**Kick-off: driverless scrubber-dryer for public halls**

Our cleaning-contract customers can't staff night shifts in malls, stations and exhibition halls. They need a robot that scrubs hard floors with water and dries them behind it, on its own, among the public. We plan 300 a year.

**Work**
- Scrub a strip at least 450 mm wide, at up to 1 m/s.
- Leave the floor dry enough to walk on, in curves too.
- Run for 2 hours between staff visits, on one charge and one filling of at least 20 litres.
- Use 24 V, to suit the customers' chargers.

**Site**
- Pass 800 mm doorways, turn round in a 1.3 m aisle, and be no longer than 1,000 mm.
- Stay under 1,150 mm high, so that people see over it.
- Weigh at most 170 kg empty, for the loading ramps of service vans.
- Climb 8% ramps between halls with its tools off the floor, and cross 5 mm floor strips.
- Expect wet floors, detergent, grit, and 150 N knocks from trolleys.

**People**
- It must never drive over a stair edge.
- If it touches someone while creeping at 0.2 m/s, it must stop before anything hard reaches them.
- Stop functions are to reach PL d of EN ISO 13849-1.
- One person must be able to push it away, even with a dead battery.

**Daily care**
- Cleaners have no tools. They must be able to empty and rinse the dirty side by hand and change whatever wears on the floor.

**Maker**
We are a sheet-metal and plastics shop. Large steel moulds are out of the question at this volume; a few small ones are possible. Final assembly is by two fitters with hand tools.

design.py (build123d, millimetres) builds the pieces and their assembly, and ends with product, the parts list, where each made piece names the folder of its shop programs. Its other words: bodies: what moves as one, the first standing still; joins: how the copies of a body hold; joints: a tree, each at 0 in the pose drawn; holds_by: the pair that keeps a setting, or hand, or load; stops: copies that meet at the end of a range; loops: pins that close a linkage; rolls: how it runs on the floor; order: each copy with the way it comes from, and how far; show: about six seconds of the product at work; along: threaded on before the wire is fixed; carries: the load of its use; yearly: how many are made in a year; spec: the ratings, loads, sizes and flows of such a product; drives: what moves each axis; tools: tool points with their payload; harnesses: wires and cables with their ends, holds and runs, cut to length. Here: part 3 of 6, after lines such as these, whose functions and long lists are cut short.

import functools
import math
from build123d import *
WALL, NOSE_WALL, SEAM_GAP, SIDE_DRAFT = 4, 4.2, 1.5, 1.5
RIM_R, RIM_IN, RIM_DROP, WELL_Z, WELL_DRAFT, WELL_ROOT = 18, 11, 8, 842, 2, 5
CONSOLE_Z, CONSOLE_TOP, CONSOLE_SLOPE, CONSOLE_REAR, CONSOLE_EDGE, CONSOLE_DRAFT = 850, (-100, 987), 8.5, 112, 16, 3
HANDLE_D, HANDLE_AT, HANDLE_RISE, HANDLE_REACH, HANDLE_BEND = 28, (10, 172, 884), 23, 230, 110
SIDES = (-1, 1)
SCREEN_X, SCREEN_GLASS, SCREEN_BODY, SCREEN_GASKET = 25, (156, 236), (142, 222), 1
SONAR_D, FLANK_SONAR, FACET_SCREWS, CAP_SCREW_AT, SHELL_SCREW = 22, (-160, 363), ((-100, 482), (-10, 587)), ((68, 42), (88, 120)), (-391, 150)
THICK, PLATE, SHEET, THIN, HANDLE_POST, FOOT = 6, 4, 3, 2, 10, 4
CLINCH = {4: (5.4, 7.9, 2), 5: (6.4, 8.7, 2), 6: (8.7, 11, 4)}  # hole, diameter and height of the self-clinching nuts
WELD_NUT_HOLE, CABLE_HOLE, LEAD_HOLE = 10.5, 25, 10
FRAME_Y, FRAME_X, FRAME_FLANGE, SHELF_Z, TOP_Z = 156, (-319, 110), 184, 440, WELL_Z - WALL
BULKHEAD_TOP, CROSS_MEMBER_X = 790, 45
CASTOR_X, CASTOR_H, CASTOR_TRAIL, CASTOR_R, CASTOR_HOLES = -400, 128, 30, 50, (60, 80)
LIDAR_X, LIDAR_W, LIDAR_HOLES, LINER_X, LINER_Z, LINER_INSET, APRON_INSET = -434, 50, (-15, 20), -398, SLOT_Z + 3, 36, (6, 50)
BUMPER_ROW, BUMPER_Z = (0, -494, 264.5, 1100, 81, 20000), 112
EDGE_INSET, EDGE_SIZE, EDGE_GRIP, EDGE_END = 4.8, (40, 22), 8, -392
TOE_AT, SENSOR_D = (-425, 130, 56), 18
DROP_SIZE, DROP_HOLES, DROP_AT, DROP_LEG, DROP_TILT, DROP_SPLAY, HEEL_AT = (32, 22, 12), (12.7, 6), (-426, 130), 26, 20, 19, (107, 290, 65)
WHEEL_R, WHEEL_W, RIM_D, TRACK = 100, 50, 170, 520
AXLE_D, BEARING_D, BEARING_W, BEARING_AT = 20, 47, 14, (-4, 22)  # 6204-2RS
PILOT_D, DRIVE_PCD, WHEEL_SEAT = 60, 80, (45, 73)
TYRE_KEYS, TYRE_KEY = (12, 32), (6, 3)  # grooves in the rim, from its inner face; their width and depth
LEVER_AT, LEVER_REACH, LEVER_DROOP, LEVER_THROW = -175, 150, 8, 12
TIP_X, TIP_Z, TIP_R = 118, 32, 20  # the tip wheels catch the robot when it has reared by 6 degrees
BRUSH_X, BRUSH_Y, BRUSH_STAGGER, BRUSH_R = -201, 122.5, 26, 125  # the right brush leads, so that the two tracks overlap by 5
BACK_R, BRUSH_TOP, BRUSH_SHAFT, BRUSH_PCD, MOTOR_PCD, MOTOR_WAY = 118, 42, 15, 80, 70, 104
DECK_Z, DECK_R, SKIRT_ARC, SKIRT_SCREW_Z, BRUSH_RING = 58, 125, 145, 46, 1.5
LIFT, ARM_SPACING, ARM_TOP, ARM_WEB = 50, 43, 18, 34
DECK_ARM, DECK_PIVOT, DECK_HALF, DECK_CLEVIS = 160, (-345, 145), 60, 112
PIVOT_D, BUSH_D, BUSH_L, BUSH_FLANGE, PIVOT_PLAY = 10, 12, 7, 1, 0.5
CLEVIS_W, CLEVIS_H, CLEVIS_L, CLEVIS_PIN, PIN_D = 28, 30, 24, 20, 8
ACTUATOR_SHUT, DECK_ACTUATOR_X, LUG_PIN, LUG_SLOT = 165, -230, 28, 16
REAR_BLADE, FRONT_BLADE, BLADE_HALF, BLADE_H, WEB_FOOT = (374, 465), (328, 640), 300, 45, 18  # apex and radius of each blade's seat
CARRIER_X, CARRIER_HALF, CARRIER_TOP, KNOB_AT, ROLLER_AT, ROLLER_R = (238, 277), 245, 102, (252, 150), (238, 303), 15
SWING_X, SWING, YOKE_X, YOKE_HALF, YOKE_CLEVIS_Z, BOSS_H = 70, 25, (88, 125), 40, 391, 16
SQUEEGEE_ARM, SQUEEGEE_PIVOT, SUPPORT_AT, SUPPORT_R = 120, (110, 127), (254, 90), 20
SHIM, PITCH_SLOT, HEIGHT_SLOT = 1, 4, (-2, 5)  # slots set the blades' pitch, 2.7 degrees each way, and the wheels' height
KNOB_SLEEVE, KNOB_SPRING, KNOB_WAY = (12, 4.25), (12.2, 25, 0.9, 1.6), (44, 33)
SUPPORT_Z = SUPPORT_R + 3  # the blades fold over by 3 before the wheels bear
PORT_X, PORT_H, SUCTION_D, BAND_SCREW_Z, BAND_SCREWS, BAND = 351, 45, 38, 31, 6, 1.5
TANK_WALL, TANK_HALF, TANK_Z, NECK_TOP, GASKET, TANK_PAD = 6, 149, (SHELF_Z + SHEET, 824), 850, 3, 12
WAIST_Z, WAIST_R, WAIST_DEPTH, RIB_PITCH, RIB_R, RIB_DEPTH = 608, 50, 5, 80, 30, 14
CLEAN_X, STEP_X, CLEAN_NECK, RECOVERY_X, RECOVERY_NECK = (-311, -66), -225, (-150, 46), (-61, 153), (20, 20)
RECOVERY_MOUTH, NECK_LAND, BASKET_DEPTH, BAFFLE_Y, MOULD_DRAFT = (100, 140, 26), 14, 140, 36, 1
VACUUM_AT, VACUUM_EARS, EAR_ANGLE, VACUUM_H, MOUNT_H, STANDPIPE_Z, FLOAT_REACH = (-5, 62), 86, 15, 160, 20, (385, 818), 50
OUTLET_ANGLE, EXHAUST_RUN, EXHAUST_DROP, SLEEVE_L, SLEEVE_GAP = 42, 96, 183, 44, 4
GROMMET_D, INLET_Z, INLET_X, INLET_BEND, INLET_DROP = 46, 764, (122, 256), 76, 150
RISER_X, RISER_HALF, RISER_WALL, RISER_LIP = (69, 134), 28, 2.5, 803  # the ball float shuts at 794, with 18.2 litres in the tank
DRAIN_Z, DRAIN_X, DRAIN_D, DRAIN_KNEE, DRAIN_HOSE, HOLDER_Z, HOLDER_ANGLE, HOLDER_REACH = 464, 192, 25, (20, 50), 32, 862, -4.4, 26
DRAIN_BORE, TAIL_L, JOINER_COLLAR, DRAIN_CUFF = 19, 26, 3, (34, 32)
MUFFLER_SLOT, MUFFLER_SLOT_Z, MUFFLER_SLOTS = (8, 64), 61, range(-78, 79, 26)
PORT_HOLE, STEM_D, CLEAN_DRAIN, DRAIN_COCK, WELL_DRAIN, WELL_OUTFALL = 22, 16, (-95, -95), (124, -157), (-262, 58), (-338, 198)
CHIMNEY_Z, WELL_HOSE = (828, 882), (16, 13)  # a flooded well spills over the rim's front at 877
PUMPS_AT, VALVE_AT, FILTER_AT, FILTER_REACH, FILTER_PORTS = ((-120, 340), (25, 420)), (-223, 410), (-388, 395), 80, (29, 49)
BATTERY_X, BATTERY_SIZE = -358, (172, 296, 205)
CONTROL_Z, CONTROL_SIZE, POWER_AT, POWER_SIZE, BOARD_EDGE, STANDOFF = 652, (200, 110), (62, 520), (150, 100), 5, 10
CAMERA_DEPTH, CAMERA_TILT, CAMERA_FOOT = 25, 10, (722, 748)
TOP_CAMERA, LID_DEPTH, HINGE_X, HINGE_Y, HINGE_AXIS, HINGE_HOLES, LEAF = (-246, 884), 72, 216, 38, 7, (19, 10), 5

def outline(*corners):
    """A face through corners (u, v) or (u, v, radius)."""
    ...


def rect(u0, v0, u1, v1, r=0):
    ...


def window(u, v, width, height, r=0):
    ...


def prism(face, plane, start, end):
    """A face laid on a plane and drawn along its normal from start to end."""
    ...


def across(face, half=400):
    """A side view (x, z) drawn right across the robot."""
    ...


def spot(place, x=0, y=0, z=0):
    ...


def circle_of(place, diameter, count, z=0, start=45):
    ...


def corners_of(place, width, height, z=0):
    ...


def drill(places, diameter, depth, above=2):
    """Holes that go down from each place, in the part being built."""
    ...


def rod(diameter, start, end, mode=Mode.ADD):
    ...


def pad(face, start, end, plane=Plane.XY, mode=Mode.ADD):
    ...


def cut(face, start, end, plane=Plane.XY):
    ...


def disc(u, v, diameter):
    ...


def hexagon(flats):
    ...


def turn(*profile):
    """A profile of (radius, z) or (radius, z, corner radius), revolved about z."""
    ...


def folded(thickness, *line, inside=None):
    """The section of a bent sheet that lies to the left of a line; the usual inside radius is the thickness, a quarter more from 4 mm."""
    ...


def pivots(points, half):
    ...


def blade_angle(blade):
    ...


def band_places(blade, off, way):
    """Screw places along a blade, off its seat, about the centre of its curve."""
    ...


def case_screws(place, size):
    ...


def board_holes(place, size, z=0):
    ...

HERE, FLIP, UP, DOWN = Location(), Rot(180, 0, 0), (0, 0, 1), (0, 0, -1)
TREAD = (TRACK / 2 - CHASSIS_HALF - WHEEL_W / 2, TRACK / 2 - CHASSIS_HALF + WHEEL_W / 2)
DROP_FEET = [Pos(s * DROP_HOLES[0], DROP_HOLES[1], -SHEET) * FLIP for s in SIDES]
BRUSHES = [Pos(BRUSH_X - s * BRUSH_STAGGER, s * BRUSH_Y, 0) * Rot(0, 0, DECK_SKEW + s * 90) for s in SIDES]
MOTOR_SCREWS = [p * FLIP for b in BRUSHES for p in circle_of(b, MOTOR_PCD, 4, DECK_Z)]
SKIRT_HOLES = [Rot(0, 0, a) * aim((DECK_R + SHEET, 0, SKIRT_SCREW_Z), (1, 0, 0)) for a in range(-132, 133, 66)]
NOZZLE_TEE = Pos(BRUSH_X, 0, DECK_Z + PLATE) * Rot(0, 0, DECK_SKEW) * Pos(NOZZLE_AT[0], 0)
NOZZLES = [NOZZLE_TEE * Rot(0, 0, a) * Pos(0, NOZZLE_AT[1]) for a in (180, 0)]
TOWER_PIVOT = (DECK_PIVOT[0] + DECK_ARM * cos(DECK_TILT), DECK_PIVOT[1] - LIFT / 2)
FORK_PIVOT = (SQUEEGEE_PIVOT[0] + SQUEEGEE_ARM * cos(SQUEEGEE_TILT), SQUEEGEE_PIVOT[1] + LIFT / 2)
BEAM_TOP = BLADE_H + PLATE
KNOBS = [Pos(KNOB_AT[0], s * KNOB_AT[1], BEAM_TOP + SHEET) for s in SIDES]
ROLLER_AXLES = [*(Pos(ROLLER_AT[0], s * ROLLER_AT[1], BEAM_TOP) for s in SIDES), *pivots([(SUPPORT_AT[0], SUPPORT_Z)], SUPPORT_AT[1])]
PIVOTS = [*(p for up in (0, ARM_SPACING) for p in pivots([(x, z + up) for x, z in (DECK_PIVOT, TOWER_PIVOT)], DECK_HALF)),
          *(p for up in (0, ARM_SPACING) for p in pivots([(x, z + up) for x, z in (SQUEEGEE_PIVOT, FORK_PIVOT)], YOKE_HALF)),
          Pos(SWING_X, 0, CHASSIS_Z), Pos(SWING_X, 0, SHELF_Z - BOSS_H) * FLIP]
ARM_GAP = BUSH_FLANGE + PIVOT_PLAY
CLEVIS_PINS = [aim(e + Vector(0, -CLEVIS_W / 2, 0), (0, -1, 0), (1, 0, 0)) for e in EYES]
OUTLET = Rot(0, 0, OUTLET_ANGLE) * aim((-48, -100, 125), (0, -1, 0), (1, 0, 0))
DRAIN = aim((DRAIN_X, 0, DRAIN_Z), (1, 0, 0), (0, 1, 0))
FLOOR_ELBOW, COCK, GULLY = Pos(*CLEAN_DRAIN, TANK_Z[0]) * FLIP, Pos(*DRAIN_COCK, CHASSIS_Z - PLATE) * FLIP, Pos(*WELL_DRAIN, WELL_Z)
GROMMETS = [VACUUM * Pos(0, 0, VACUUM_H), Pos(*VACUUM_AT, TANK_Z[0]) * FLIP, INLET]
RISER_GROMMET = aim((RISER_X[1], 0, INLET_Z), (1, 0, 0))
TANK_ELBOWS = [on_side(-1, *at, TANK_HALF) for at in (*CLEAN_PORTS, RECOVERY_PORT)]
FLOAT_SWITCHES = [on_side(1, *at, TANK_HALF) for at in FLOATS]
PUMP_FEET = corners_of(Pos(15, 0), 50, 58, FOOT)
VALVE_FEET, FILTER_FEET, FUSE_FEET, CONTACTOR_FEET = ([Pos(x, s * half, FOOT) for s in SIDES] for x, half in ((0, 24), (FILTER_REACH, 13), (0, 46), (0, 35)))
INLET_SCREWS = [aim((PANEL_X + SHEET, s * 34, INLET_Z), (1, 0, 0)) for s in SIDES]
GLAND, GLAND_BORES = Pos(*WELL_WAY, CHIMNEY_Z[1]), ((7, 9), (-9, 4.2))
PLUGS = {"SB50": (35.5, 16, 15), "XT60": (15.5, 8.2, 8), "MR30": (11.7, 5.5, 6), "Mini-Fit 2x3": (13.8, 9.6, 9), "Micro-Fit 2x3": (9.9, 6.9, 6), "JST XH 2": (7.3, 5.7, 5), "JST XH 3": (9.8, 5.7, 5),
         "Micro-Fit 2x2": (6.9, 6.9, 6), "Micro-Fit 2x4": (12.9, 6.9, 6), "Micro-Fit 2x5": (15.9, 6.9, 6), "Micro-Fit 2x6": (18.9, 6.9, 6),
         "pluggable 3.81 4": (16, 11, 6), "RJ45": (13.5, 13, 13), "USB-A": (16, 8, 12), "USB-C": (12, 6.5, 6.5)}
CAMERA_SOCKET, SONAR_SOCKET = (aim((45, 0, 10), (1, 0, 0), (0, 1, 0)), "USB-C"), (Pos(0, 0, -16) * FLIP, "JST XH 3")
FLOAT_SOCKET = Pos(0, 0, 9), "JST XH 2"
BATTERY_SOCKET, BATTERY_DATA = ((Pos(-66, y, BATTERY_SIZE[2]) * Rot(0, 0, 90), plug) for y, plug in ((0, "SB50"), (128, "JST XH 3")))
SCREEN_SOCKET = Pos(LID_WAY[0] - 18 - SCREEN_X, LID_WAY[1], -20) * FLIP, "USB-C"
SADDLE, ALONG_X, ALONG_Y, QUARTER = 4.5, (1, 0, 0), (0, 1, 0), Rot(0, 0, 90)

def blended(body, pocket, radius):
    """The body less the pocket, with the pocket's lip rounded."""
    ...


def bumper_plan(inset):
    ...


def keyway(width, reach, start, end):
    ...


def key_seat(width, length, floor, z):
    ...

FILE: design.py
def rim_profile(grooves):
    (inner, outer), (width, depth), rim = TREAD, TYRE_KEY, RIM_D / 2
    keys = [(rim - down, inner + z + along) for z in grooves for down, along in ((0, 0), (depth, 0), (depth, width), (0, width))]
    return [(rim - 1, inner), (rim, inner + 1), *keys, (rim, outer - 1), (rim - 1, outer)]


def make_wheel_hub(grooves=TYRE_KEYS):
    (inner, outer), (shoulder, end), r, rim = TREAD, WHEEL_SEAT, AXLE_D / 2 + 0.02, RIM_D / 2
    with BuildPart() as hub:
        turn((r + 0.5, shoulder), (rim - 9, shoulder), (rim - 9, inner), *rim_profile(grooves), (24, outer), (20, end), (r + 0.5, end), (r, end - 0.5), (r, shoulder + 0.5))
        keyway(6, AXLE_D / 2 + 2.8, shoulder, end)
    return hub.part


def make_tyre():
    """Vulcanised on to the blasted and primed rim, and keyed into its grooves."""
    with BuildPart() as tyre:
        turn((WHEEL_R, TREAD[0], 6), (WHEEL_R, TREAD[1], 6), *rim_profile(TYRE_KEYS)[::-1])
    return tyre.part


# ---------------------------------------------------------------- brush deck and lifts
def make_deck_plate():
    with BuildPart() as deck:
        with BuildSketch(Plane.XY.offset(DECK_Z)):
            with Locations(*(b.position for b in BRUSHES)):
                Circle(DECK_R + SHEET)
            with Locations((BRUSH_X + 10, 0)):
                Rectangle(170, 120)
        extrude(amount=PLATE)
        drill([b * Pos(0, 0, DECK_Z + PLATE) for b in BRUSHES], 50.3, 5)
        drill(MOTOR_SCREWS, 6.6, 5)
        drill([*NOZZLES, NOZZLE_TEE], 10, 5)
    return deck.part


def curved_strip(radius, thickness, z0, z1, half_angle):
    revolve(Plane.XZ.rotated((0, 0, -half_angle)) * rect(radius, z0, radius + thickness, z1), Axis.Z, 2 * half_angle)


def make_deck_rim():
    with BuildPart() as rim:
        curved_strip(DECK_R - PLATE, PLATE, DECK_Z - 24, DECK_Z, SKIRT_ARC)
        drill(SKIRT_HOLES, 4, 9)
    return rim.part


def make_splash_skirt():
    with BuildPart() as skirt:
        curved_strip(DECK_R, SHEET, 14, DECK_Z - 2, SKIRT_ARC)
        drill(SKIRT_HOLES, 4.5, 5)
    return skirt.part


def make_deck_tower():
    """An upright U whose cheeks carry the far ends of both arms."""
    (x, z), floor, top = TOWER_PIVOT, DECK_Z + PLATE, TOWER_PIVOT[1] + ARM_SPACING + 13
    with BuildPart() as tower:
        pad(folded(PLATE, (-DECK_HALF, top), (-DECK_HALF, floor), (DECK_HALF, floor), (DECK_HALF, top)), x - 30, x + 30, Plane.YZ)
        add(across(outline((x - 30, floor), (x + 30, floor), (x + 30, floor + 26), (x + 13, top, 10), (x - 13, top, 10), (x - 30, floor + 26))), mode=Mode.INTERSECT)
        drill(PIVOTS[:8], 8.1, 5)
    return tower.part


def lift_arm(length, half):
    """Two links joined by a web, so that the tool stays level."""
    outer = half + ARM_GAP + PLATE
    with BuildPart() as arm:
        pad(folded(PLATE, (outer, -12), (outer, ARM_TOP), (-outer, ARM_TOP), (-outer, -12)), ARM_WEB, length - ARM_WEB, Plane.YZ)
        end = ((ARM_WEB, 6, 0), (ARM_WEB - 12, 6, 0), (10, 12, 6), (-12, 12, 11), (-12, -12, 11))
        for s in SIDES:
            pad(outline(*end, *((length - x, z, r) for x, z, r in end[::-1])), s * outer, s * (outer - PLATE), Plane.XZ)
        drill(pivots([(0, 0), (length, 0)], outer), BUSH_D, 5)
    return arm.part


def make_deck_arm():
    return lift_arm(DECK_ARM, DECK_HALF)


def make_squeegee_arm():
    return lift_arm(SQUEEGEE_ARM, YOKE_HALF)


def make_clevis():
    with BuildPart() as clevis:
        Box(CLEVIS_L, CLEVIS_W, CLEVIS_H, align=(Align.CENTER, Align.CENTER, Align.MIN))
        cut(window(0, 0, 2 * CLEVIS_L, CLEVIS_W - 2 * SHEET), SHEET, CLEVIS_H)
        rod(PIN_D + 0.1, (0, -CLEVIS_W, CLEVIS_PIN), (0, CLEVIS_W, CLEVIS_PIN), Mode.SUBTRACT)
    return clevis.part


def make_slotted_lug():
    half, top, slot = CLEVIS_L / 2, LUG_PIN + 12, PIN_D + 0.5
    with BuildPart() as lug:
        pad(outline((-half, 0), (half, 0), (half, top, 10), (-half, top, 10)), -SHEET / 2, SHEET / 2, Plane.XZ)
        cut(window(0, LUG_PIN - LUG_SLOT / 2, slot, LUG_SLOT + PIN_D + 0.1, slot / 2), -SHEET, SHEET, Plane.XZ)
    return lug.part


def make_brush_hub():
    r, top = BRUSH_SHAFT / 2 + 0.02, DECK_Z - 1
    with BuildPart() as hub:
        turn((r + 0.5, 30), (24, 30), (25, 31), (25, BRUSH_TOP), (49, BRUSH_TOP), (49, BRUSH_TOP + 8), (16, BRUSH_TOP + 8), (16, top), (r + 0.5, top), (r, top - 0.5), (r, 30.5))
        keyway(5, BRUSH_SHAFT / 2 + 2.3, 30, top)
        drill(circle_of(HERE, BRUSH_PCD, 3, BRUSH_TOP + 8, 60), 6, 9)
        drill(circle_of(HERE, BRUSH_PCD, 3, BRUSH_TOP, 0), 12.2, 0, 3)
    return hub.part


# ---------------------------------------------------------------- squeegee
def make_yoke():
    """A channel from the arms' pivots up to the shelf; the actuator's motor passes through its web."""
    (web, rear), low, high = YOKE_X, SQUEEGEE_PIVOT[1] - 13, SHELF_Z - BOSS_H + 3
    with BuildPart() as yoke:
        pad(folded(PLATE, (rear, YOKE_HALF), (web, YOKE_HALF), (web, -YOKE_HALF), (rear, -YOKE_HALF), inside=7.5), low, high)
        add(across(rect(web - 20, low, rear, high, 8)), mode=Mode.INTERSECT)
        cut(rect(-22, 258, 22, YOKE_CLEVIS_Z - 15, 5), web - 1, web + 5, Plane.YZ)
        drill(PIVOTS[8:16], 8.1, 5)
        drill(CLEVIS_PINS[2:3], 16, 0, YOKE_HALF)  # lets the clevis pin in
    return yoke.part


def make_yoke_ear():
    root = YOKE_X[0] - SWING_X
    with BuildPart() as ear:
        pad(outline((root, -24), (root, 24), (-14, 12, 12), (-14, -12, 12)), 0, PLATE)
        Hole(BUSH_D / 2)
    return ear.part


def make_carrier():
    (front, rear), foot, slot = CARRIER_X, KNOB_AT[1] + 36, KNOB_SLEEVE[0] + 1
    with BuildPart() as carrier:
        add(across(folded(SHEET, (front, BEAM_TOP), (rear, BEAM_TOP), (rear, CARRIER_TOP - SHEET), (rear + 18, CARRIER_TOP - SHEET)), CARRIER_HALF))
        pad(rect(0, -CARRIER_HALF, rear + 18, CARRIER_HALF, 6), 0, 200, mode=Mode.INTERSECT)
        for s in SIDES:  # the foot ends short, to clear the wheel caps in a turn
            cut(window(s * (foot + 50), BEAM_TOP, 100, 20, 3), 0, 400, Plane.YZ)
            cut(outline((front, s * (foot - 24)), (front + 16, s * foot), (front, s * foot)), 0, 60)
            # a slot that is open to the rear, and a way through the web for the knob
            cut(window(KNOB_AT[0] + 30, s * KNOB_AT[1], 60 + slot, slot, slot / 2), BEAM_TOP, BEAM_TOP + SHEET)
            cut(window(s * KNOB_AT[1], BEAM_TOP, KNOB_WAY[0], 2 * KNOB_WAY[1], 4), rear - 8, rear + 1, Plane.YZ)
    return carrier.part


def make_knob_sleeve():
    r, length = KNOB_SLEEVE[0] / 2, KNOB_SLEEVE[1]
    with BuildPart() as sleeve:
        turn((4.25, 0), (r, 0), (r, length - 0.2), (r - 0.2, length), (4.25, length))
    return sleeve.part


def make_carrier_cheek():
    z, floor, toe = FORK_PIVOT[1] - LIFT, BEAM_TOP + SHEET, CARRIER_X[0] - FORK_PIVOT[0]
    with BuildPart() as cheek:
        pad(outline((toe, floor), (toe + 32, floor), (toe + 32, z - 8, 20), (11, z + ARM_SPACING + 13, 10), (-13, z + ARM_SPACING + 13, 10), (-13, z - 10, 20)), -PLATE / 2, PLATE / 2, Plane.XZ)
        drill(pivots([(0, z)], 0), 8.1, 5)
        cut(window(0, z + ARM_SPACING, 8.2 + PITCH_SLOT, 8.2, 4.1), -PLATE, PLATE, Plane.XZ)
    return cheek.part


def make_carrier_tube():
    """Ties the cheeks together against a push on the squeegee's tip."""
    return tube(HANDLE_D, 2, 2 * (YOKE_HALF - SHIM - PLATE))


def make_wheel_tab():
    with BuildPart() as tab:
        pad(outline((-16, BEAM_TOP), (-11, SUPPORT_Z - 12, 9), (11, SUPPORT_Z - 12, 9), (16, BEAM_TOP)), -PLATE / 2, PLATE / 2, Plane.XZ)
        cut(rect(-3.1, SUPPORT_Z + HEIGHT_SLOT[0] - 3.1, 3.1, SUPPORT_Z + HEIGHT_SLOT[1] + 3.1, 3.1), -PLATE, PLATE, Plane.XZ)
    return tab.part


def make_squeegee_beam():
    with BuildPart() as beam:
        with BuildSketch(Plane.XY.offset(BLADE_H)):
            add(disc(REAR_BLADE[0] - REAR_BLADE[1], 0, 2 * REAR_BLADE[1] + 16))
            add(disc(FRONT_BLADE[0] - FRONT_BLADE[1], 0, 2 * FRONT_BLADE[1] - 14), mode=Mode.SUBTRACT)
            add(rect(0, -ROLLER_AT[1], 400, ROLLER_AT[1]), mode=Mode.INTERSECT)
            for s in SIDES:
                add(window(CARRIER_X[0] + 45, s * KNOB_AT[1], 90, 44, 12))
                add(window(ROLLER_AT[0] + 8, s * (ROLLER_AT[1] - 2), 42, 30, 13))
        extrude(amount=PLATE)
        drill([Pos(PORT_X, 0, BEAM_TOP)], SUCTION_D - 3, 5)
        drill(KNOBS, WELD_NUT_HOLE, 9)
        drill(ROLLER_AXLES[:2], 6.1, 5)
    return beam.part


def blade_layer(blade, way, start, thickness, z0, z1, hole):
    """A web, blade or band: start is how far it lies off the blade's seat, outward from the chamber."""
    curved_strip(blade[1] + way * start - thickness * (way < 0), thickness, z0, z1, blade_angle(blade))
    drill(band_places(blade, 10, way), hole, 16)


def make_rear_web():
    with BuildPart() as web:
        blade_layer(REAR_BLADE, 1, -PLATE, PLATE, WEB_FOOT, BLADE_H, 4)
    return web.part


def make_front_web():
    with BuildPart() as web:
        blade_layer(FRONT_BLADE, -1, -PLATE, PLATE, WEB_FOOT, BLADE_H, 4)
    return web.part


def make_rear_blade():
    with BuildPart() as blade:
        blade_layer(REAR_BLADE, 1, 0, PLATE, 0, BLADE_H, 4.5)
    return blade.part


def make_front_blade():
    with BuildPart() as blade:
        blade_layer(FRONT_BLADE, -1, 0, SHEET, 0, BLADE_H, 4.5)
        for angle in range(-24, 25, 6):  # notches let the water in
            cut(outline((-4, -1), (4, -1), (1.5, 12), (-1.5, 12)), FRONT_BLADE[1] - 10, FRONT_BLADE[1] + 10, Plane.YZ.rotated((0, 0, angle)))
    return blade.part


def make_rear_band():
    with BuildPart() as band:
        blade_layer(REAR_BLADE, 1, PLATE, BAND, WEB_FOOT, BLADE_H - 1, 4.8)
    return band.part


def make_front_band():
    with BuildPart() as band:
        blade_layer(FRONT_BLADE, -1, SHEET, BAND, WEB_FOOT, BLADE_H - 1, 4.8)
    return band.part


def tube(diameter, wall, length):
    with BuildPart() as pipe:
        with BuildSketch():
            Circle(diameter / 2)
            Circle(diameter / 2 - wall, mode=Mode.SUBTRACT)
        extrude(amount=length)
    return pipe.part


def make_suction_port():
    return tube(SUCTION_D, 1.5, PORT_H)


def roller(radius, axle=8):
    bore = axle / 2 + 0.1
    with BuildPart() as wheel:
        turn((bore, 0.2), (radius - 2, 0.2), (radius, 2.2), (radius, 13.8), (radius - 2, 15.8), (bore, 15.8))
    return wheel.part


def make_tip_wheel():
    return roller(TIP_R, PIVOT_D)


def make_end_roller():
    return roller(ROLLER_R)


def make_support_wheel():
    return roller(SUPPORT_R)


# ---------------------------------------------------------------- tanks
def tank_neck(form, plan, inset):
    pad(plan, TANK_Z[1] - 20, NECK_TOP - inset)
    fillet(form.faces().filter_by(Plane.XY).sort_by(Axis.Z)[-2].inner_wires()[0].edges(), 4 + inset)
    fillet(form.faces().sort_by(Axis.Z)[-1].edges(), 7 - inset)


def recovery_mouth(grow=0):
    """Takes a forearm, and has both the basket and the float valve under it."""
    width, length, corner = RECOVERY_MOUTH
    return window(*RECOVERY_NECK, width + 2 * grow, length + 2 * grow, corner + grow)


def tank_waist(span, inset):
    """A shallow trough across each wall keeps it from warping."""
    off = WAIST_R - WAIST_DEPTH
    for s, x in zip(SIDES, span):
        rod(2 * (WAIST_R + inset), (x + s * off, -300, WAIST_Z), (x + s * off, 300, WAIST_Z), Mode.SUBTRACT)
        rod(2 * (WAIST_R + inset), (-500, s * (TANK_HALF + off), WAIST_Z), (300, s * (TANK_HALF + off), WAIST_Z), Mode.SUBTRACT)


def clean_form(inset=0):
    """The step in its roof leaves a way for the lid's cables."""
    (front, rear), (floor, roof), r = CLEAN_X, TANK_Z, 14 - inset
    with BuildPart(mode=Mode.PRIVATE) as form:
        add(across(outline((front + inset, floor + inset, r), (rear - inset, floor + inset, r), (rear - inset, roof - inset, r), (STEP_X + inset, roof - inset, r),
                           (STEP_X + inset, BULKHEAD_TOP - inset, 14 + inset), (front + inset, BULKHEAD_TOP - inset, r)), TANK_HALF - inset))
        fillet(form.faces().filter_by(Plane.XZ).edges(), 12 - inset)
        tank_neck(form, disc(CLEAN_NECK[0], 0, 2 * (CLEAN_NECK[1] - inset)), inset)
        tank_waist(CLEAN_X, inset)
    return form.part.solid()


def recovery_form(inset=0):
    """Three ribs in each wide wall hold it to 4 MPa at the full vacuum; the drain's spigot is moulded on at the floor."""
    (front, rear), (floor, roof), half = RECOVERY_X, TANK_Z, TANK_HALF - inset
    with BuildPart(mode=Mode.PRIVATE) as form:
        pad(outline((front + inset, -half, 22 - inset), (rear - inset, -half, 60 - inset), (rear - inset, half, 60 - inset), (front + inset, half, 22 - inset)), floor + inset, roof - inset)
        fillet(form.edges().filter_by(Plane.XY), 12 - inset)
        tank_neck(form, recovery_mouth(NECK_LAND - inset), inset)
        rod(SUCTION_D - 2 * inset, (rear - 20, 0, DRAIN_Z), (DRAIN_X - inset, 0, DRAIN_Z))
        fillet(form.faces().sort_by(Axis.X)[-1].edges(), 6.4 - inset)
        if inset:  # the melt rounds the spigot's inner lip
            add(Solid.make_cone(SUCTION_D / 2 - 2.5, SUCTION_D / 2 - inset - 1, 4.5, Plane((rear - inset - 0.5, 0, DRAIN_Z), z_dir=(1, 0, 0))).split(Plane.XY.offset(floor + 11)))
    tank = form.part.solid()
    for s, x in zip(SIDES, RECOVERY_X):
        for z in (WAIST_Z - RIB_PITCH, WAIST_Z, WAIST_Z + RIB_PITCH):
            tank = blended(tank, Pos(x + s * (RIB_R - RIB_DEPTH), 0, z) * Rot(0, 0, 90 - 90 * s) * across(disc(0, 0, 2 * (RIB_R + inset))), 9 - inset)
    return tank


def mouth(neck):
    return neck[1] - NECK_LAND


def make_clean_tank():
    with BuildPart() as tank:
        add(clean_form())
        add(clean_form(TANK_WALL), mode=Mode.SUBTRACT)
        drill([Pos(CLEAN_NECK[0], 0, NECK_TOP)], 2 * mouth(CLEAN_NECK), 9)
        drill([*TANK_ELBOWS[:2], FLOAT_SWITCHES[0], FLOOR_ELBOW], PORT_HOLE, 9)
    return tank.part


def make_recovery_tank():
    with BuildPart() as tank:
        add(recovery_form())
        add(recovery_form(TANK_WALL), mode=Mode.SUBTRACT)
        cut(recovery_mouth(), NECK_TOP - 9, NECK_TOP)
        drill(GROMMETS[1:], GROMMET_D, 9)
        drill([TANK_ELBOWS[2], FLOAT_SWITCHES[1]], PORT_HOLE, 9)
        drill([DRAIN], DRAIN_D + 2, 50)
    return tank.part


def make_filler_cap():
    r = mouth(CLEAN_NECK)
    with BuildPart() as cap:
        turn((1, -10), (r - 2, -10), (r - 0.3, -8), (r - 0.3, -5), (r - 2.4, -5), (r - 2.4, -1), (r - 0.3, -1), (r - 0.3, 0),
             (r + 8, 0), (r + 8, 4), (r + 7, 5), (12, 5), (12, 17), (11, 18), (1, 18))  # the hole is the tank's vent
    return cap.part


def basket_plan(inset=0):
    (x, y), (width, length, corner), gap = RECOVERY_NECK, RECOVERY_MOUTH, 1 + inset
    front, rear, left, right = x - width / 2 + gap, x + width / 2 - gap, y - length / 2 + gap, BAFFLE_Y - inset
    return outline((front, left, corner - gap), (rear, left, corner - gap), (rear, right, 8 - inset), (front, right, 8 - inset))


def basket_form(inset=0):
    with BuildPart(mode=Mode.PRIVATE) as form:
        extrude(Pos(0, 0, THIN) * basket_plan(inset), inset - THIN - BASKET_DEPTH, taper=MOULD_DRAFT)
        fillet(form.faces().sort_by(Axis.Z)[0].edges(), 4 - inset)
    return form.part.solid()

def basket_ports():
    """By the side that they open to: the inlet, and the slots by which the air leaves, high up and away from the float valve."""
    x, rows = RECOVERY_NECK[0], range(-18, 19, 12)
    return {"+X": [prism(window(0, RISER_LIP + 13 - NECK_TOP - GASKET, 2 * RISER_HALF - 4, 32, 4), Plane.YZ, x, x + 60)],
            "-X": [prism(window(k + 2, -48, 6.5, 56, 3), Plane.YZ, x - 60, x) for k in rows], "-Y": [prism(window(x + k, -48, 6.5, 56, 3), Plane.XZ, 0, 60) for k in rows]}


def make_debris_basket():
    """It goes in one way only, beside the float valve, with its window before the inlet riser. The wall toward the valve is a blank baffle."""
    with BuildPart() as basket:
        pad(recovery_mouth(8), 0, THIN)
        pad(recovery_mouth(-0.5), -2.5, 0)
        cut(recovery_mouth(-2.5), -2.5, THIN)
        add(basket_form())
        add([basket_form(THIN), *(port for ports in basket_ports().values() for port in ports)], mode=Mode.SUBTRACT)
        with Locations((RECOVERY_NECK[0], -6, -BASKET_DEPTH)), GridLocations(8, 32, 9, 2):  # water leaves through the floor
            Box(3, 24, 10, mode=Mode.SUBTRACT)
    return basket.part


def make_tank_cover():
    with BuildPart() as cover:
        pad(recovery_mouth(-0.5), -2, 0)  # this bead stops the gasket's squeeze at a third
        cut(recovery_mouth(-2), -2, 0)
        extrude(basket_plan(THIN + 0.5), -8, taper=4 * MOULD_DRAFT)
        extrude(basket_plan(2 * THIN + 0.5), -8, taper=-MOULD_DRAFT, mode=Mode.SUBTRACT)
        pad(recovery_mouth(8), 0, SHEET)
        extrude(Pos(0, 0, SHEET) * window(*RECOVERY_NECK, 100, SHEET, 1), 15, taper=MOULD_DRAFT)  # the grip is its rib
        fillet(cover.faces().filter_by(Plane.XY).sort_by(Axis.Z)[-2].inner_wires()[0].edges(), 1)
    return cover.part


def make_cover_gasket():
    """One is stretched over the basket's bead and one over the cover's; the vacuum draws the cover down on them with 160 N."""
    with BuildPart() as gasket:
        pad(recovery_mouth(7), 0, GASKET)
        cut(recovery_mouth(-1), 0, GASKET)
    return gasket.part


def make_standpipe():
    return tube(SUCTION_D, 1.5, STANDPIPE_Z[1] - STANDPIPE_Z[0])


def bent_pipe(start, end, drop):
    """Runs level along x, then bends down."""
    with BuildPart() as pipe:
        with BuildLine(Plane.XZ):
            FilletPolyline((start, 0), (end, 0), (end, -drop), radius=INLET_BEND)
        with BuildSketch(Plane.YZ.offset(start)):
            Circle(SUCTION_D / 2)
            Circle(SUCTION_D / 2 - 1.5, mode=Mode.SUBTRACT)
        sweep()
    return pipe.part


def make_inlet_pipe():
    return bent_pipe(*INLET_X, INLET_DROP)


def make_inlet_riser():
    """Lifts the inlet's lip above the level at which the ball float shuts, so that a full tank can't run back down the hose."""
    (front, rear), t, roof = RISER_X, RISER_WALL, TANK_Z[1] - TANK_WALL - 4
    floor, back, brow = INLET_Z - RISER_HALF, rear - TANK_WALL, roof + 12
    with BuildPart() as riser:
        add(across(outline((rear, floor, 2), (rear, INLET_Z + RISER_HALF + 2, 4), (front + 42, roof, 20), (front + 15, roof, 4), (front + 4, brow, 2), (front, brow),
                           (front, RISER_LIP - 3 * t), (front + 24, floor, 20)), RISER_HALF))
        add(across(outline((back, floor + t), (back, INLET_Z + RISER_HALF + 3, 2), (front + 41, roof - t, 20 - t), (front + 14, roof - t, 4 + t), (front + 3, brow - t), (front - 1, brow - t),
                           (front - 1, RISER_LIP), (front + 1, RISER_LIP), (front + 26, floor + t, 20 - t)), RISER_HALF - t), mode=Mode.SUBTRACT)
        drill([RISER_GROMMET], GROMMET_D, TANK_WALL)
    return riser.part


def make_well_chimney():
    """Takes the lid's leads through the filling well, higher than water can stand in it."""
    return tube(SUCTION_D, 1.5, CHIMNEY_Z[1] - CHIMNEY_Z[0])


def make_exhaust_pipe():
    """Leads the damp air out through the chassis to the muffler."""
    return bent_pipe(0, EXHAUST_RUN, EXHAUST_DROP)


def make_inlet_flange():
    with BuildPart() as flange:
        pad(window(0, 0, 88, 48, 12), 0, SHEET, Plane.YZ)
        for y, d in ((0, SUCTION_D + 0.2), *((p.position.Y, 5.5) for p in INLET_SCREWS)):
            cut(disc(y, 0, d), 0, SHEET, Plane.YZ)
    return flange.part


def board(size):
    with BuildPart() as laminate:
        pad(window(0, 0, *size), 0, 1.6)
        drill(board_holes(HERE, size, 1.6), 3.2, 2)
    return laminate.part


def make_control_board():
    return board(CONTROL_SIZE)


def make_power_board():
    return board(POWER_SIZE)


# ---------------------------------------------------------------- standard parts
def shank(d, length):
    return (d / 2, 0), (d / 2, 0.1 * d - length), (0.4 * d, -length), (0, -length)


@functools.cache
def cap_screw(d, length):
    head, key = {3: (5.5, 2.5), 4: (7, 3), 6: (10, 5), 8: (13, 6), 10: (16, 8)}[d]
    with BuildPart() as screw:
        turn((0, d), (0.45 * head, d), (head / 2, 0.9 * d), (head / 2, 0), *shank(d, length))
        cut(hexagon(key), d / 2, d)
    return screw.part


@functools.cache
def button_screw(d, length):
    head, high, key = {3: (5.7, 1.65, 2), 4: (7.6, 2.2, 2.5), 4.2: (8, 3.5, 2.5), 5: (9.5, 2.75, 3), 6: (10.5, 3.3, 4), 8: (14, 4.4, 5)}[d]
    with BuildPart() as screw:
        turn((0, high), (0.3 * head, high), (head / 2, 0.3 * high), (head / 2, 0), *shank(d, length))
        cut(hexagon(key), 0.4 * high, high)
    return screw.part


@functools.cache
def shoulder_screw(d, length):
    head, high, thread, reach = {8: (13, 5.5, 6, 11), 10: (16, 7, 8, 13)}[d]
    with BuildPart() as screw:
        turn((0, length + high), (head / 2 - 0.6, length + high), (head / 2, length + high - 0.6), (head / 2, length), (d / 2 - 0.02, length), (d / 2 - 0.02, 0), *shank(thread, reach))
        cut(hexagon(d / 2), length + high - 4, length + high)
    return screw.part


def hexagon_nut(d, locking=False):
    flats, body, high = {6: (10, 5.2, 7), 8: (13, 6.8, 9.2)}[d]
    with BuildPart() as nut:
        pad(hexagon(flats), 0, body)
        if locking:
            rod(flats - 1, (0, 0, body), (0, 0, high))
        Hole(d / 2)
    return nut.part


@functools.cache
def make_weld_nut():
    with BuildPart() as nut:
        pad(hexagon(14), 0, 5.6)
        rod(WELD_NUT_HOLE - 0.1, (0, 0, -0.9), (0, 0, 0))
        Hole(4)
    return nut.part


def make_square_nut():
    with BuildPart() as nut:
        pad(window(0, 0, 14, 14, 1), 0, 6.5)
        Hole(4)
    return nut.part


@functools.cache
def make_thumb_screw():
    with BuildPart() as screw:
        turn((0, 3.5), (7.6, 3.5), (8, 3.1), (8, 0.4), (7.6, 0), *shank(4, 10))
        with Locations((0, 0, 2)), PolarLocations(8, 24):
            Box(0.6, 0.6, 5, rotation=(0, 0, 45), mode=Mode.SUBTRACT)
    return screw.part


def make_sensor_nut():
    with BuildPart() as nut:
        pad(hexagon(24), 0, 4)
        Hole(SENSOR_D / 2)
    return nut.part


def clinch_nut(d):
    hole, outside, high = CLINCH[d]
    return revolved((d / 2, -0.9), (hole / 2, -0.9), (hole / 2, 0), (outside / 2, 0), (outside / 2, high), (d / 2, high))


def disc_magnet(d, high):
    return revolved((0, 0), (d / 2, 0), (d / 2, high), (0, high))


def make_filler_seal():
    with BuildPart() as seal:
        Torus(31, 1.5)
    return seal.part


@functools.cache
def hose_clip(diameter):
    r = diameter / 2
    with BuildPart() as clip:
        turn((r, 0), (r + 0.7, 0), (r + 0.7, 9), (r, 9))
        rod(9, (-11, r + 4.8, 4.5), (11, r + 4.8, 4.5))
    return clip.part


def make_knob_spring():
    """At its free height, which the knob presses down by 0.35 and the coats by 0.16 more."""
    bore, outside, thickness, high = KNOB_SPRING
    return revolved((outside / 2, 0), (outside / 2, thickness), (bore / 2, high), (bore / 2, high - thickness))


@functools.cache
def ring(bore, outside, width):
    return tube(outside, (outside - bore) / 2, width)


@functools.cache
def open_ring(bore, outside, width, gap):
    with BuildPart() as clip:
        turn((bore / 2, 0), (outside / 2, 0), (outside / 2, width), (bore / 2, width))
        cut(rect(-outside, -gap / 2, 0, gap / 2), 0, width)
    return clip.part


@functools.cache
def parallel_key(width, length):
    with BuildPart() as key:
        pad(window(0, 0, width, length, width / 2), 0, width, Plane.YZ)
    return key.part


@functools.cache
def revolved(*profile):
    with BuildPart() as part:
        turn(*profile)
    return part.part


def make_clevis_pin():
    r, groove = PIN_D / 2, -CLEVIS_W - 0.3
    return revolved((0, 3), (7, 3), (7, 0), (r, 0), (r, groove), (3, groove), (3, groove - 0.75), (r, groove - 0.75), (r, groove - 3), (r - 0.7, groove - 3.7), (0, groove - 3.7))


def make_star_knob():
    with BuildPart() as knob:
        turn((0, 25), (20, 25, 4), (20, 13, 2), (9, 11), (9, 0), *shank(8, 16))
        with Locations((0, 0, 18)), PolarLocations(22, 7):
            Cylinder(6, 20, mode=Mode.SUBTRACT)
    return knob.part


def hexagon_post(d, flats, length, stud):
    with BuildPart() as post:
        pad(hexagon(flats), 0, length)
        rod(d, (0, 0, -stud), (0, 0, 0))
        drill([Pos(0, 0, length)], d, 7)
    return post.part


def make_edge_guard():
    with BuildPart() as guard:
        pad(outline((-3.5, -9), (3.5, -9), (3.5, 2, 3), (-3.5, 2, 3)), -30, 30, Plane.YZ)
        cut(rect(0.2 - PLATE / 2, -9, PLATE / 2 - 0.2, 0), -30, 30, Plane.YZ)
    return guard.part


def make_lid_buffer():
    return revolved((0, 0), (10, 0), (9, CONSOLE_Z - WELL_Z, 1.5), (0, CONSOLE_Z - WELL_Z))


def make_tie_mount():
    with BuildPart() as mount:
        pad(window(0, 0, 19, 19, 2), 0, 1.2)
        pad(window(0, 0, 9, 6), 1.2, SADDLE)
        cut(window(0, 0, 5, 8), 1.2, SADDLE - 1.2)
    return mount.part


# ---------------------------------------------------------------- bought units
def make_drive_gearhead():
    with BuildPart() as gearhead:
        turn((PILOT_D / 2 + 0.02, -PLATE), (48, -PLATE), (48, -28), (42, -32), (42, -78), (0, -78), (0, -44), (17, -44), (17, -10), (14, -10), (14, -8), (PILOT_D / 2 + 0.02, -8))
        drill(circle_of(HERE, DRIVE_PCD, 4, -PLATE), 8, 18)
    return gearhead.part


def make_drive_output():
    with BuildPart() as sleeve:
        turn((AXLE_D / 2 + 0.02, -10.1), (16.95, -10.1), (16.95, -43.9), (0, -43.9), (0, -40), (AXLE_D / 2 + 0.02, -40))
        keyway(6, AXLE_D / 2 + 2.8, -40, -8)
    return sleeve.part


def make_drive_motor():
    with BuildPart() as motor:
        pad(window(0, 0, 80, 80, 14), -158, -78)
        pad(window(-45, 0, 12, 24, 2), -156, -112)
    return motor.part


def make_drive_brake():
    with BuildPart() as brake:
        turn((0, -158), (38, -158), (38, -188, 2), (0, -188))
        rod(6, (0, -45, LEVER_AT), (0, 45, LEVER_AT))
        rod(10, (0, -40.7, LEVER_AT), (0, 40.7, LEVER_AT))
    return brake.part


def make_brake_lever():
    """Reached from behind, under the tail. Pushed toward its wheel, it lifts the brake without power and latches; its switch then bars the drive."""
    with BuildPart() as lever:
        pad(outline((-6, -44), (44, -44, 43), (44, 44, 43), (-6, 44)), -5, 5)
        cut(outline((-6, -41), (41, -41, 40), (41, 41, 40), (-6, 41)), -5, 5)
        rod(8, (42, 0, 0), (LEVER_REACH, 0, 0))
        with Locations((LEVER_REACH, 0, 0)):
            Sphere(10, rotation=(0, 90, 0))
        rod(6.1, (0, -45, 0), (0, 45, 0), Mode.SUBTRACT)
    return lever.part


def make_drive_encoder():
    return revolved((0, -188), (27, -188), (27, -206, 4), (0, -206))


def make_castor_plate():
    with BuildPart() as plate:
        pad(window(0, 0, 85, 100, 8), -SHEET, 0)
        turn((0, -SHEET), (32, -SHEET), (32, -8), (8, -8), (8, -16.2), (12, -16.2), (12, -19), (0, -19))
        drill(corners_of(HERE, *CASTOR_HOLES), 9, 4)
    return plate.part


def make_castor_fork():
    axle = CASTOR_R - CASTOR_H
    with BuildPart() as bracket:
        turn((8.05, -8.1), (32, -8.1), (32, -16.1), (8.05, -16.1))
        for s in SIDES:
            pad(outline((-20, -16), (CASTOR_TRAIL - 10, axle - 12, 10), (CASTOR_TRAIL + 16, axle - 12, 10), (20, -16)), s * 22, s * 24.5, Plane.XZ)
        rod(10, (CASTOR_TRAIL, -29, axle), (CASTOR_TRAIL, 29, axle))
    return bracket.part


def make_castor_wheel():
    return revolved((5.05, -21.8), (14, -21.8), (14, -8), (38, -8), (38, -16), (CASTOR_R, -16, 5), (CASTOR_R, 16, 5), (38, 16), (38, 8), (14, 8), (14, 21.8), (5.05, 21.8))


def make_brush_motor():
    with BuildPart() as motor:
        turn((10, -3), (25, -3), (25, 0), (43, 0), (43, 58), (40, 60), (40, 150, 5), (0, 150), (0, 30), (10, 30))
        drill(circle_of(FLIP, MOTOR_PCD, 4), 6, 14, 0)
    return motor.part


def make_brush_shaft():
    r = BRUSH_SHAFT / 2
    with BuildPart() as shaft:
        turn((3, 30.5), (r - 0.5, 30.5), (r, 31), (r, DECK_Z - 1), (9.95, DECK_Z - 1), (9.95, DECK_Z + 33.9), (0, DECK_Z + 33.9), (0, 47), (3, 47))
        key_seat(5, 20, r - 3, 44)
    return shaft.part


def make_brush_back():
    with BuildPart() as back:
        turn((25.2, BRUSH_TOP - 8), (52, BRUSH_TOP - 8), (52, 26), (BACK_R, 26), (BACK_R, 36), (76, BRUSH_TOP), (72, 34), (58, 34), (54, BRUSH_TOP),
             (52, BRUSH_TOP), (52, BRUSH_TOP - BRUSH_RING), (25.2, BRUSH_TOP - BRUSH_RING))
        drill(circle_of(HERE, BRUSH_PCD, 3, BRUSH_TOP, 60), 10.6, 9)
        drill(circle_of(HERE, 130, 8, 34), 9, 9)
    return back.part


def make_brush_ring():
    with BuildPart() as plate:
        turn((25.2, BRUSH_TOP - BRUSH_RING), (52, BRUSH_TOP - BRUSH_RING), (52, BRUSH_TOP), (25.2, BRUSH_TOP))
        drill(circle_of(HERE, BRUSH_PCD, 3, BRUSH_TOP, 60), 10.6, 2)
    return plate.part


def make_bristles():
    with BuildPart() as tufts:
        turn((72, 26), (72, 0), (BRUSH_R, 0), (BACK_R - 2, 26))
        with Locations((0, 0, 10)), PolarLocations(98, 36):
            Box(60, 3, 24, mode=Mode.SUBTRACT)
    return tufts.part


def make_actuator_body():
    with BuildPart() as body:
        pad(window(0, 6, 20, 32, 9), -10.5, 10.5, Plane.XZ)
        pad(rect(-58, -20, 20, 20, 19), 20, 48)
        rod(37, (-38, 0, 48), (-38, 0, 104))
        rod(32, (0, 0, 48), (0, 0, ACTUATOR_SHUT - 22))
        drill([Pos(0, 0, ACTUATOR_SHUT)], 20.1, 120)
        rod(PIN_D + 0.1, (0, -12, 0), (0, 12, 0), Mode.SUBTRACT)
    return body.part


def make_actuator_rod():
    with BuildPart() as ram:
        turn((0, -118), (10, -118), (10, 7), (7, 10), (0, 10))
        rod(PIN_D + 0.1, (0, -12, 0), (0, 12, 0), Mode.SUBTRACT)
    return ram.part


def make_vacuum_motor():
    with BuildPart() as motor:
        turn((0, 0), (50, 0), (50, 8), (44, 10), (44, 80), (72, 92), (72, VACUUM_H - 8, 6), (30, VACUUM_H), (GROMMET_D / 2, VACUUM_H), (GROMMET_D / 2, VACUUM_H - TANK_WALL),
             (30, VACUUM_H - TANK_WALL), (66, 140), (66, 108), (0, 108))
        for ear in circle_of(HERE, 0, 3, start=EAR_ANGLE):
            pad(ear * rect(30, -11, VACUUM_EARS + 10, 11, 8), 0, PLATE)
        rod(SUCTION_D, spot(OUTLET, z=-62), spot(OUTLET))
        drill([OUTLET], 30, 80)
        drill(circle_of(HERE, 2 * VACUUM_EARS, 3, PLATE, EAR_ANGLE), 6.6, 5)
    return motor.part


def make_muffler():
    """Its end is shut: the air leaves level and to the rear, at 7 m/s, well above the wet floor."""
    neck = SUCTION_D / 2 - 0.04
    with BuildPart() as muffler:
        turn((neck, 0), (23, 0), (23, 12), (32, 22), (32, 100), (22, 110), (1.5, 110), (1.5, 107), (24, 96), (24, 26), (15, 18), (15, 15), (neck, 15))  # the small hole lets condensate out
        for angle in MUFFLER_SLOTS:
            cut(window(0, MUFFLER_SLOT_Z, *MUFFLER_SLOT, 3), 20, 40, Plane.YZ.rotated((0, 0, angle)))
    return muffler.part


def make_rubber_mount():
    return revolved((3, MOUNT_H), (10, MOUNT_H), (10, 0), *shank(6, 10), (0, MOUNT_H - 9), (3, MOUNT_H - 9))


def grommet(bore, hole, rim, wall, head=2):
    """Its barb springs out behind the wall."""
    r, seat = bore / 2, hole / 2 + 0.4
    return revolved((r, head), (rim / 2, head), (rim / 2, 0), (seat, 0), (seat, -wall), (seat + 1, -wall), (seat - 0.6, -wall - 3), (r, -wall - 3))


def neck_grommet(plan):
    """Centres a tank's neck in the top plate, and keeps spilt water in the well, which the gully drains."""
    with BuildPart() as seal:
        pad(plan(9.4), 0, 1)
        pad(plan(5.4), -9.5, 0)
        cut(plan(-0.4), -9.5, 1)
    return seal.part


def make_well_grommet():
    """Caps the chimney against splashes; slit to each bore, so that it closes round ready-made leads."""
    seat = SUCTION_D / 2 - 1.1
    with BuildPart() as gland:
        turn((0, 5), (17, 5), (20, 2), (20, 0), (seat, 0), (seat, -8), (seat - 1.5, -10), (15, -10), (15, -4), (0, -4))
        for x, d in GLAND_BORES:
            drill([Pos(x, 0, 5)], d, 10)
    return gland.part


def make_gully():
    seat, wall = PORT_HOLE / 2 + 0.4, WALL + THICK
    with BuildPart() as gully:
        turn((0, 0.8), (13, 0.8), (13, 0), (seat, 0), (seat, -wall), (14, -wall), (14, -wall - 2), (11, -wall - 3), (11, -38, 3), (0, -38))
        rod(WELL_HOSE[0] + 4, (0, 0, -24), (0, 26, -24))
        rod(17, (0, 0, -32), (0, 0, 1), Mode.SUBTRACT)
        rod(WELL_HOSE[1], (0, 0, -24), (0, 26, -24), Mode.SUBTRACT)
    return gully.part


def make_drain_elbow():
    reach, rise = DRAIN_KNEE
    with BuildPart() as elbow:
        turn((SUCTION_D / 2 - 0.5, -22), (23, -22), (23, reach + 21, 18), (0, reach + 21), (0, reach + 14), (14, reach + 14, 10), (14, 0), (SUCTION_D / 2 - 0.5, 0))
        rod(DRAIN_CUFF[0], (0, 0, reach), (0, rise, reach))
        rod(DRAIN_D, (0, 0, reach), (0, rise, reach), Mode.SUBTRACT)
        rod(DRAIN_D + 2, (0, 0, 0), (0, 0, reach + 8), Mode.SUBTRACT)
    return elbow.part


def make_valve_clip():
    strip, z = 0.6, HOLDER_REACH
    with BuildPart() as clip:
        for grow, mode in ((strip, Mode.ADD), (0, Mode.SUBTRACT)):
            lips = outline((-13 - grow, z + 10), (13 + grow, z + 10), (17 + grow, z + 18), (-17 - grow, z + 18))
            for face in (disc(0, z, 34 + 2 * grow), rect(-6 - grow, strip - grow, 6 + grow, z, 1 + grow), lips):
                pad(face, -8, 8, Plane.XZ, mode)
        drill([Pos(0, 0, strip)], 4.5, 1)
    return clip.part


def make_hose_cuff():
    r = SUCTION_D / 2
    return revolved((r + 1, -30), (r + 4, -30), (r + 4, -10), (r + 6, -7), (r + 6, 8, 1.5), (r - 2, 8), (r - 2, 0), (r - 1, 0), (r - 1, -28))  # stretched over its pipe


def make_float_valve():
    """The air rises through the cage and turns down into the standpipe; water or foam lifts the ball on to its seat."""
    r, x, seat, floor = 23, FLOAT_REACH, -14, -74
    with BuildPart() as valve:
        pad(rect(-r, -r, x + r, r, r), seat, 26)
        rod(2 * r - 1, (x, 0, floor), (x, 0, seat))
        cut(rect(-20, -20, x + 20, 20, 20), 2, 24)
        for d, at, low, high in ((SUCTION_D - 0.08, 0, seat, 0), (34, 0, 0, 2), (30, x, seat, 2), (41, x, floor + 2, seat)):
            rod(d, (at, 0, low), (at, 0, high), Mode.SUBTRACT)
        with Locations((x, 0, (floor + seat) / 2)), PolarLocations(r - 2, 10):
            Box(8, 7, 50, mode=Mode.SUBTRACT)
        with Locations((x, 0, floor + 19.5)):
            Sphere(18)
    return valve.part


def barbed_stem(top):
    """Pushed through a rubber bush in a tank's wall."""
    r, barb = STEM_D / 2, -TANK_WALL - 3
    turn((0, top), (11, top), (11, 2), (r, 2), (r, barb), (r + 0.7, barb), (r - 1, barb - 5), (0, barb - 5))


def push_in_fitting(*ways, barbed=False, strainer=False, hose=8, jet=None):
    """A barbed stem or an M10 x 1 stud, with a port for hose in each of the ways. A stud is blind unless it has a jet."""
    with BuildPart() as fitting:
        if barbed:
            barbed_stem(6)
        else:
            rod(10, (0, 0, -6), (0, 0, 0))
            pad(hexagon(14), 0, 6)
        if strainer:
            rod(13, (0, 0, -60), (0, 0, -12))
            cut(window(0, -37, 5, 36, 2), -8, 8, Plane.XZ)
        rod(hose + 5, (0, 0, 6), (0, 0, 25 + hose / 2))
        for x, y in ways:
            rod(hose + 4.5, (0, 0, 22), (20 * x, 20 * y, 22))
        for x, y in ways:
            rod(hose - 2.5, (0, 0, 22), (20 * x, 20 * y, 22), Mode.SUBTRACT)
        rod(hose - 2, (0, 0, -57 if barbed else -3), (0, 0, 22 + hose / 2), Mode.SUBTRACT)
        if jet:
            drill([HERE], jet, 6)
    return fitting.part


def make_float_switch():
    with BuildPart() as switch:
        barbed_stem(9)
        turn((0, -10), (4, -10), (4, -25), (6.8, -25), (6.8, -70, 3), (0, -70))
        sockets_in([FLOAT_SOCKET])
    return switch.part


def hose_tail():
    """From the bore at its tip to its root at z = 0; the clip closes behind the barb."""
    r = DRAIN_D / 2 + 0.3
    return (DRAIN_BORE / 2, -TAIL_L), (r - 1, -TAIL_L), (r + 0.7, 6 - TAIL_L), (r, 6 - TAIL_L), (r, 0)


def make_drain_joiner():
    with BuildPart() as joiner:
        turn(*hose_tail(), (16, 0), (16, JOINER_COLLAR), *((r, JOINER_COLLAR - z) for r, z in hose_tail()[::-1]))
    return joiner.part


def make_drain_valve():
    with BuildPart() as valve:
        turn(*hose_tail(), (19, 0), (19, 8), (17, 8), (17, 24), (19, 24), (19, 50), (12.5, 52), (12.5, 64), (9.5, 64), (9.5, 46), (0, 46), (0, 30), (9.5, 30))
        rod(10, (0, 15, 38), (0, 24, 38))
        pad(window(0, 38, 50, 12, 5), -30, -24, Plane.XZ)
    return valve.part


def make_drain_cock():
    with BuildPart() as cock:
        turn((4.5, -20), (8.2, -20), (8.2, -6), (9, -6), (9, 0), (12, 0), (12, 38), (7, 40), (7, 56), (4.5, 56), (4.5, 30), (0, 30), (0, 18), (4.5, 18))
        rod(8, (10, 0, 24), (17, 0, 24))
        pad(window(0, 24, 36, 10, 4), 17, 22, Plane.YZ)
    return cock.part


def make_pump():
    with BuildPart() as pump:
        pad(window(15, 0, 64, 70, 5), 0, FOOT)
        rod(42, (-25, 0, 23), (55, 0, 23))
        pad(window(0, 25, 46, 44, 8), -62, -25, Plane.YZ)
        rod(12, (-45, -32, 16), (-45, 32, 16))
        drill(PUMP_FEET, 4.5, 4)
    return pump.part


def make_water_valve():
    with BuildPart() as valve:
        pad(window(0, 0, 24, 60, 4), 0, FOOT)
        pad(window(0, 0, 30, 30, 4), FOOT, 26)
        rod(12, (-26, 0, 16), (26, 0, 16))
        rod(26, (0, 0, 26), (0, 0, 54))
        drill(VALVE_FEET, 4.5, 4)
    return valve.part


def make_water_filter():
    """It hangs behind the front door; the bowl unscrews by hand, and the head then shuts both ports."""
    with BuildPart() as housing:
        pad(rect(-24, -20, FILTER_REACH + 8, 20, 4), 0, FOOT)
        pad(window(0, 3, 40, 34), FOOT, 20)
        rod(70, (0, -14, 38), (0, 20, 38))
        rod(66, (0, -128, 38), (0, -14, 38))
        fillet(housing.faces().sort_by(Axis.Y)[0].edges(), 12)
        for z in FILTER_PORTS:
            rod(13, (0, 3, z), (44, 3, z))
        drill(FILTER_FEET, 4.5, 4)
    return housing.part


def sockets_in(sockets):
    for place, plug in sockets:
        width, height, depth = PLUGS[plug]
        cut(window(0, 0, width + 0.4, height + 0.4), -depth - 0.2, 1, Plane(place))
        pad(window(0, 0, width - 4, 1.2), -depth - 0.2, -1, Plane(place))  # the row of contacts


def finned_case(size, fins, sockets):
    width, height, depth = size
    with BuildPart() as case:
        pad(window(0, 0, width, height + 24, 3), 0, FOOT)
        pad(window(0, 0, width, height, 3), FOOT, depth)
        if fins:
            with Locations((0, 0, depth)), GridLocations(9, 0, fins, 1):
                Box(5, height, 12, mode=Mode.SUBTRACT)
        drill(case_screws(HERE, size), 4.5, 4)
        sockets_in(sockets.values())
    return case.part


def make_main_fuse():
    with BuildPart() as holder:
        pad(window(0, 0, 26, 104, 4), 0, FOOT)
        pad(window(0, 0, 26, 76, 3), FOOT, 18)
        pad(window(0, 0, 18, 22, 2), 18, 28)
        for s in SIDES:
            rod(6, (0, s * 26, 18), (0, s * 26, 32))
        drill(FUSE_FEET, 4.5, 4)
    return holder.part


def make_contactor():
    with BuildPart() as contactor:
        pad(window(0, 0, 24, 82, 6), 0, FOOT)
        rod(54, (0, 0, 0), (0, 0, 48))
        for s in SIDES:
            rod(6, (0, s * 15, 48), (0, s * 15, 62))
        drill(CONTACTOR_FEET, 4.5, 4)
    return contactor.part


def make_battery():
    with BuildPart() as pack:
        Box(*BATTERY_SIZE, align=(Align.CENTER, Align.CENTER, Align.MIN))
        fillet(pack.edges(), 5)
        sockets_in([BATTERY_SOCKET, BATTERY_DATA])
    return pack.part


def make_lidar():
    with BuildPart() as scanner:
        pad(window(0, 0, LIDAR_W, LIDAR_W, 5), 0, 35)
        turn((0, 35), (24, 35), (21, 62), (22, 62), (22, 70, 3), (0, 70))
        drill([Pos(LIDAR_HOLES[0], s * LIDAR_HOLES[1]) * FLIP for s in SIDES], 3, 7)
    return scanner.part


def make_depth_camera():
    with BuildPart() as camera:
        pad(window(0, 0, 90, 25, 10), 0, CAMERA_DEPTH)
        drill([Pos(x, 0, CAMERA_DEPTH) for x in (-22, 0, 22)], 10, 1)
        drill([Pos(s * 22.5, 0) * FLIP for s in SIDES], 3, 5)
        sockets_in([CAMERA_SOCKET])
    return camera.part


def make_sonar():
    with BuildPart() as sensor:
        turn((0, 2), (8, 2), (8, 2.5), (13.5, 2.5, 1.5), (13.5, 0), (SONAR_D / 2, 0), (SONAR_D / 2, -16), (0, -16))
        sockets_in([SONAR_SOCKET])
    return sensor.part


def make_drop_sensor():
    length, width, thickness = DROP_SIZE
    with BuildPart() as sensor:
        pad(window(0, 0, length, width, 2), 0, thickness)
        cut(window(0, thickness / 2, 18, 8, 2), -width / 2, 0.5 - width / 2, Plane.XZ)
        drill(DROP_FEET, 3, SHEET + thickness)
    return sensor.part


def barrel_sensor():
    return revolved((0, 2), (7, 2), (7, 3), (11, 3, 1), (11, 0), (SENSOR_D / 2, 0), (SENSOR_D / 2, -24), (6, -30), (0, -30))


def make_safety_edge():
    (depth, height), middle = EDGE_SIZE, BUMPER_Z + PLATE / 2
    with BuildPart() as edge:
        pad(bumper_plan(0), middle - height / 2, middle + height / 2)
        cut(bumper_plan(depth - 2), 0, 200)
        pad(bumper_plan(depth - 4), BUMPER_Z - 2, BUMPER_Z + PLATE + 2)
        cut(bumper_plan(depth), BUMPER_Z + 0.2, BUMPER_Z + PLATE - 0.2)
        cut(bumper_plan(depth + EDGE_GRIP), 0, 200)
    return edge.part


def make_charge_socket():
    with BuildPart() as socket:
        turn((0, 10), (12, 10), (12, 3), (15, 3), (15, 0), (11, 0), (11, -14), (9, -14), (9, -22), (0, -22))
        drill([Pos(s * 4, 2, 10) for s in SIDES], 3.6, 18)
        drill([Pos(0, -5, 10)], 1.6, 14)
        turn((0, 10.2), (14, 10.2), (14, 14, 2), (0, 14))  # the flap, shut
        pad(rect(-6, 11, 6, 17, 2), 3, 13)
    return socket.part


def make_screen():
    with BuildPart() as screen:
        pad(window(0, 0, *SCREEN_GLASS, 8), 0, 1.5)
        pad(window(0, 0, *SCREEN_BODY, 6), -20, 0)
        cut(window(0, 0, 136, 217), 1.3, 2)
        sockets_in([SCREEN_SOCKET])
    return screen.part


def make_stop_body():
    with BuildPart() as body:
        turn((6, 9), (14.75, 9, 1), (14.75, 0), (11, 0), (11, -16), (0, -16), (0, -4), (6, -4))
        pad(window(0, 0, 14, 16, 2), -44, -16)
    return body.part


def make_stop_head():
    return revolved((0, 27), (20, 27, 5), (20, 16), (12, 14), (5.95, 14), (5.95, 1), (0, 1))


def make_push_button():
    return revolved((0, 2.5), (7, 2.5), (7, 2), (11, 2, 1), (11, 0), (9.5, 0), (9.5, -26), (0, -26))


def make_key_switch():
    with BuildPart() as switch:
        turn((0, 6), (14, 6, 2), (14, 0), (11, 0), (11, -34), (0, -34))
        cut(window(0, 0, 9, 2), 0, 6)
    return switch.part


def hinge_leaf(way):
    pad(rect(way * 8, -17, way * 26, 17, 2), 0, LEAF)
    drill([Pos(way * HINGE_HOLES[0], s * HINGE_HOLES[1], LEAF) for s in SIDES], 4.5, 6)


def make_fixed_leaf():
    with BuildPart() as leaf:
        hinge_leaf(1)
        for s in SIDES:
            rod(13, (0, s * 8.1, HINGE_AXIS), (0, s * 17, HINGE_AXIS))
            pad(rect(0, s * 8.1, 11, s * 15), 1, LEAF)
        rod(6, (0, -10, HINGE_AXIS), (0, 10, HINGE_AXIS))
        cut(rect(7, -4.5, 17, 4.5), 0, LEAF)
    return leaf.part


def make_moving_leaf():
    with BuildPart() as leaf:
        hinge_leaf(-1)
        rod(13, (0, -8, HINGE_AXIS), (0, 8, HINGE_AXIS))
        pad(rect(-11, -8, 0, 8), 1, LEAF)
        pad(rect(0, -4, HINGE_AXIS, 4), HINGE_AXIS, HINGE_AXIS + 16)  # lands on the post when the lid is open
        rod(6, (0, -10, HINGE_AXIS), (0, 10, HINGE_AXIS), Mode.SUBTRACT)
    return leaf.part


CIRCLIP_T = 1.2  # ring thickness
CIRCLIP_LUG = 4  # height of the lugs, across the ring
CIRCLIP_B = 2.6  # ring's width opposite the gap
CIRCLIP_HOLE = 2  # plier holes
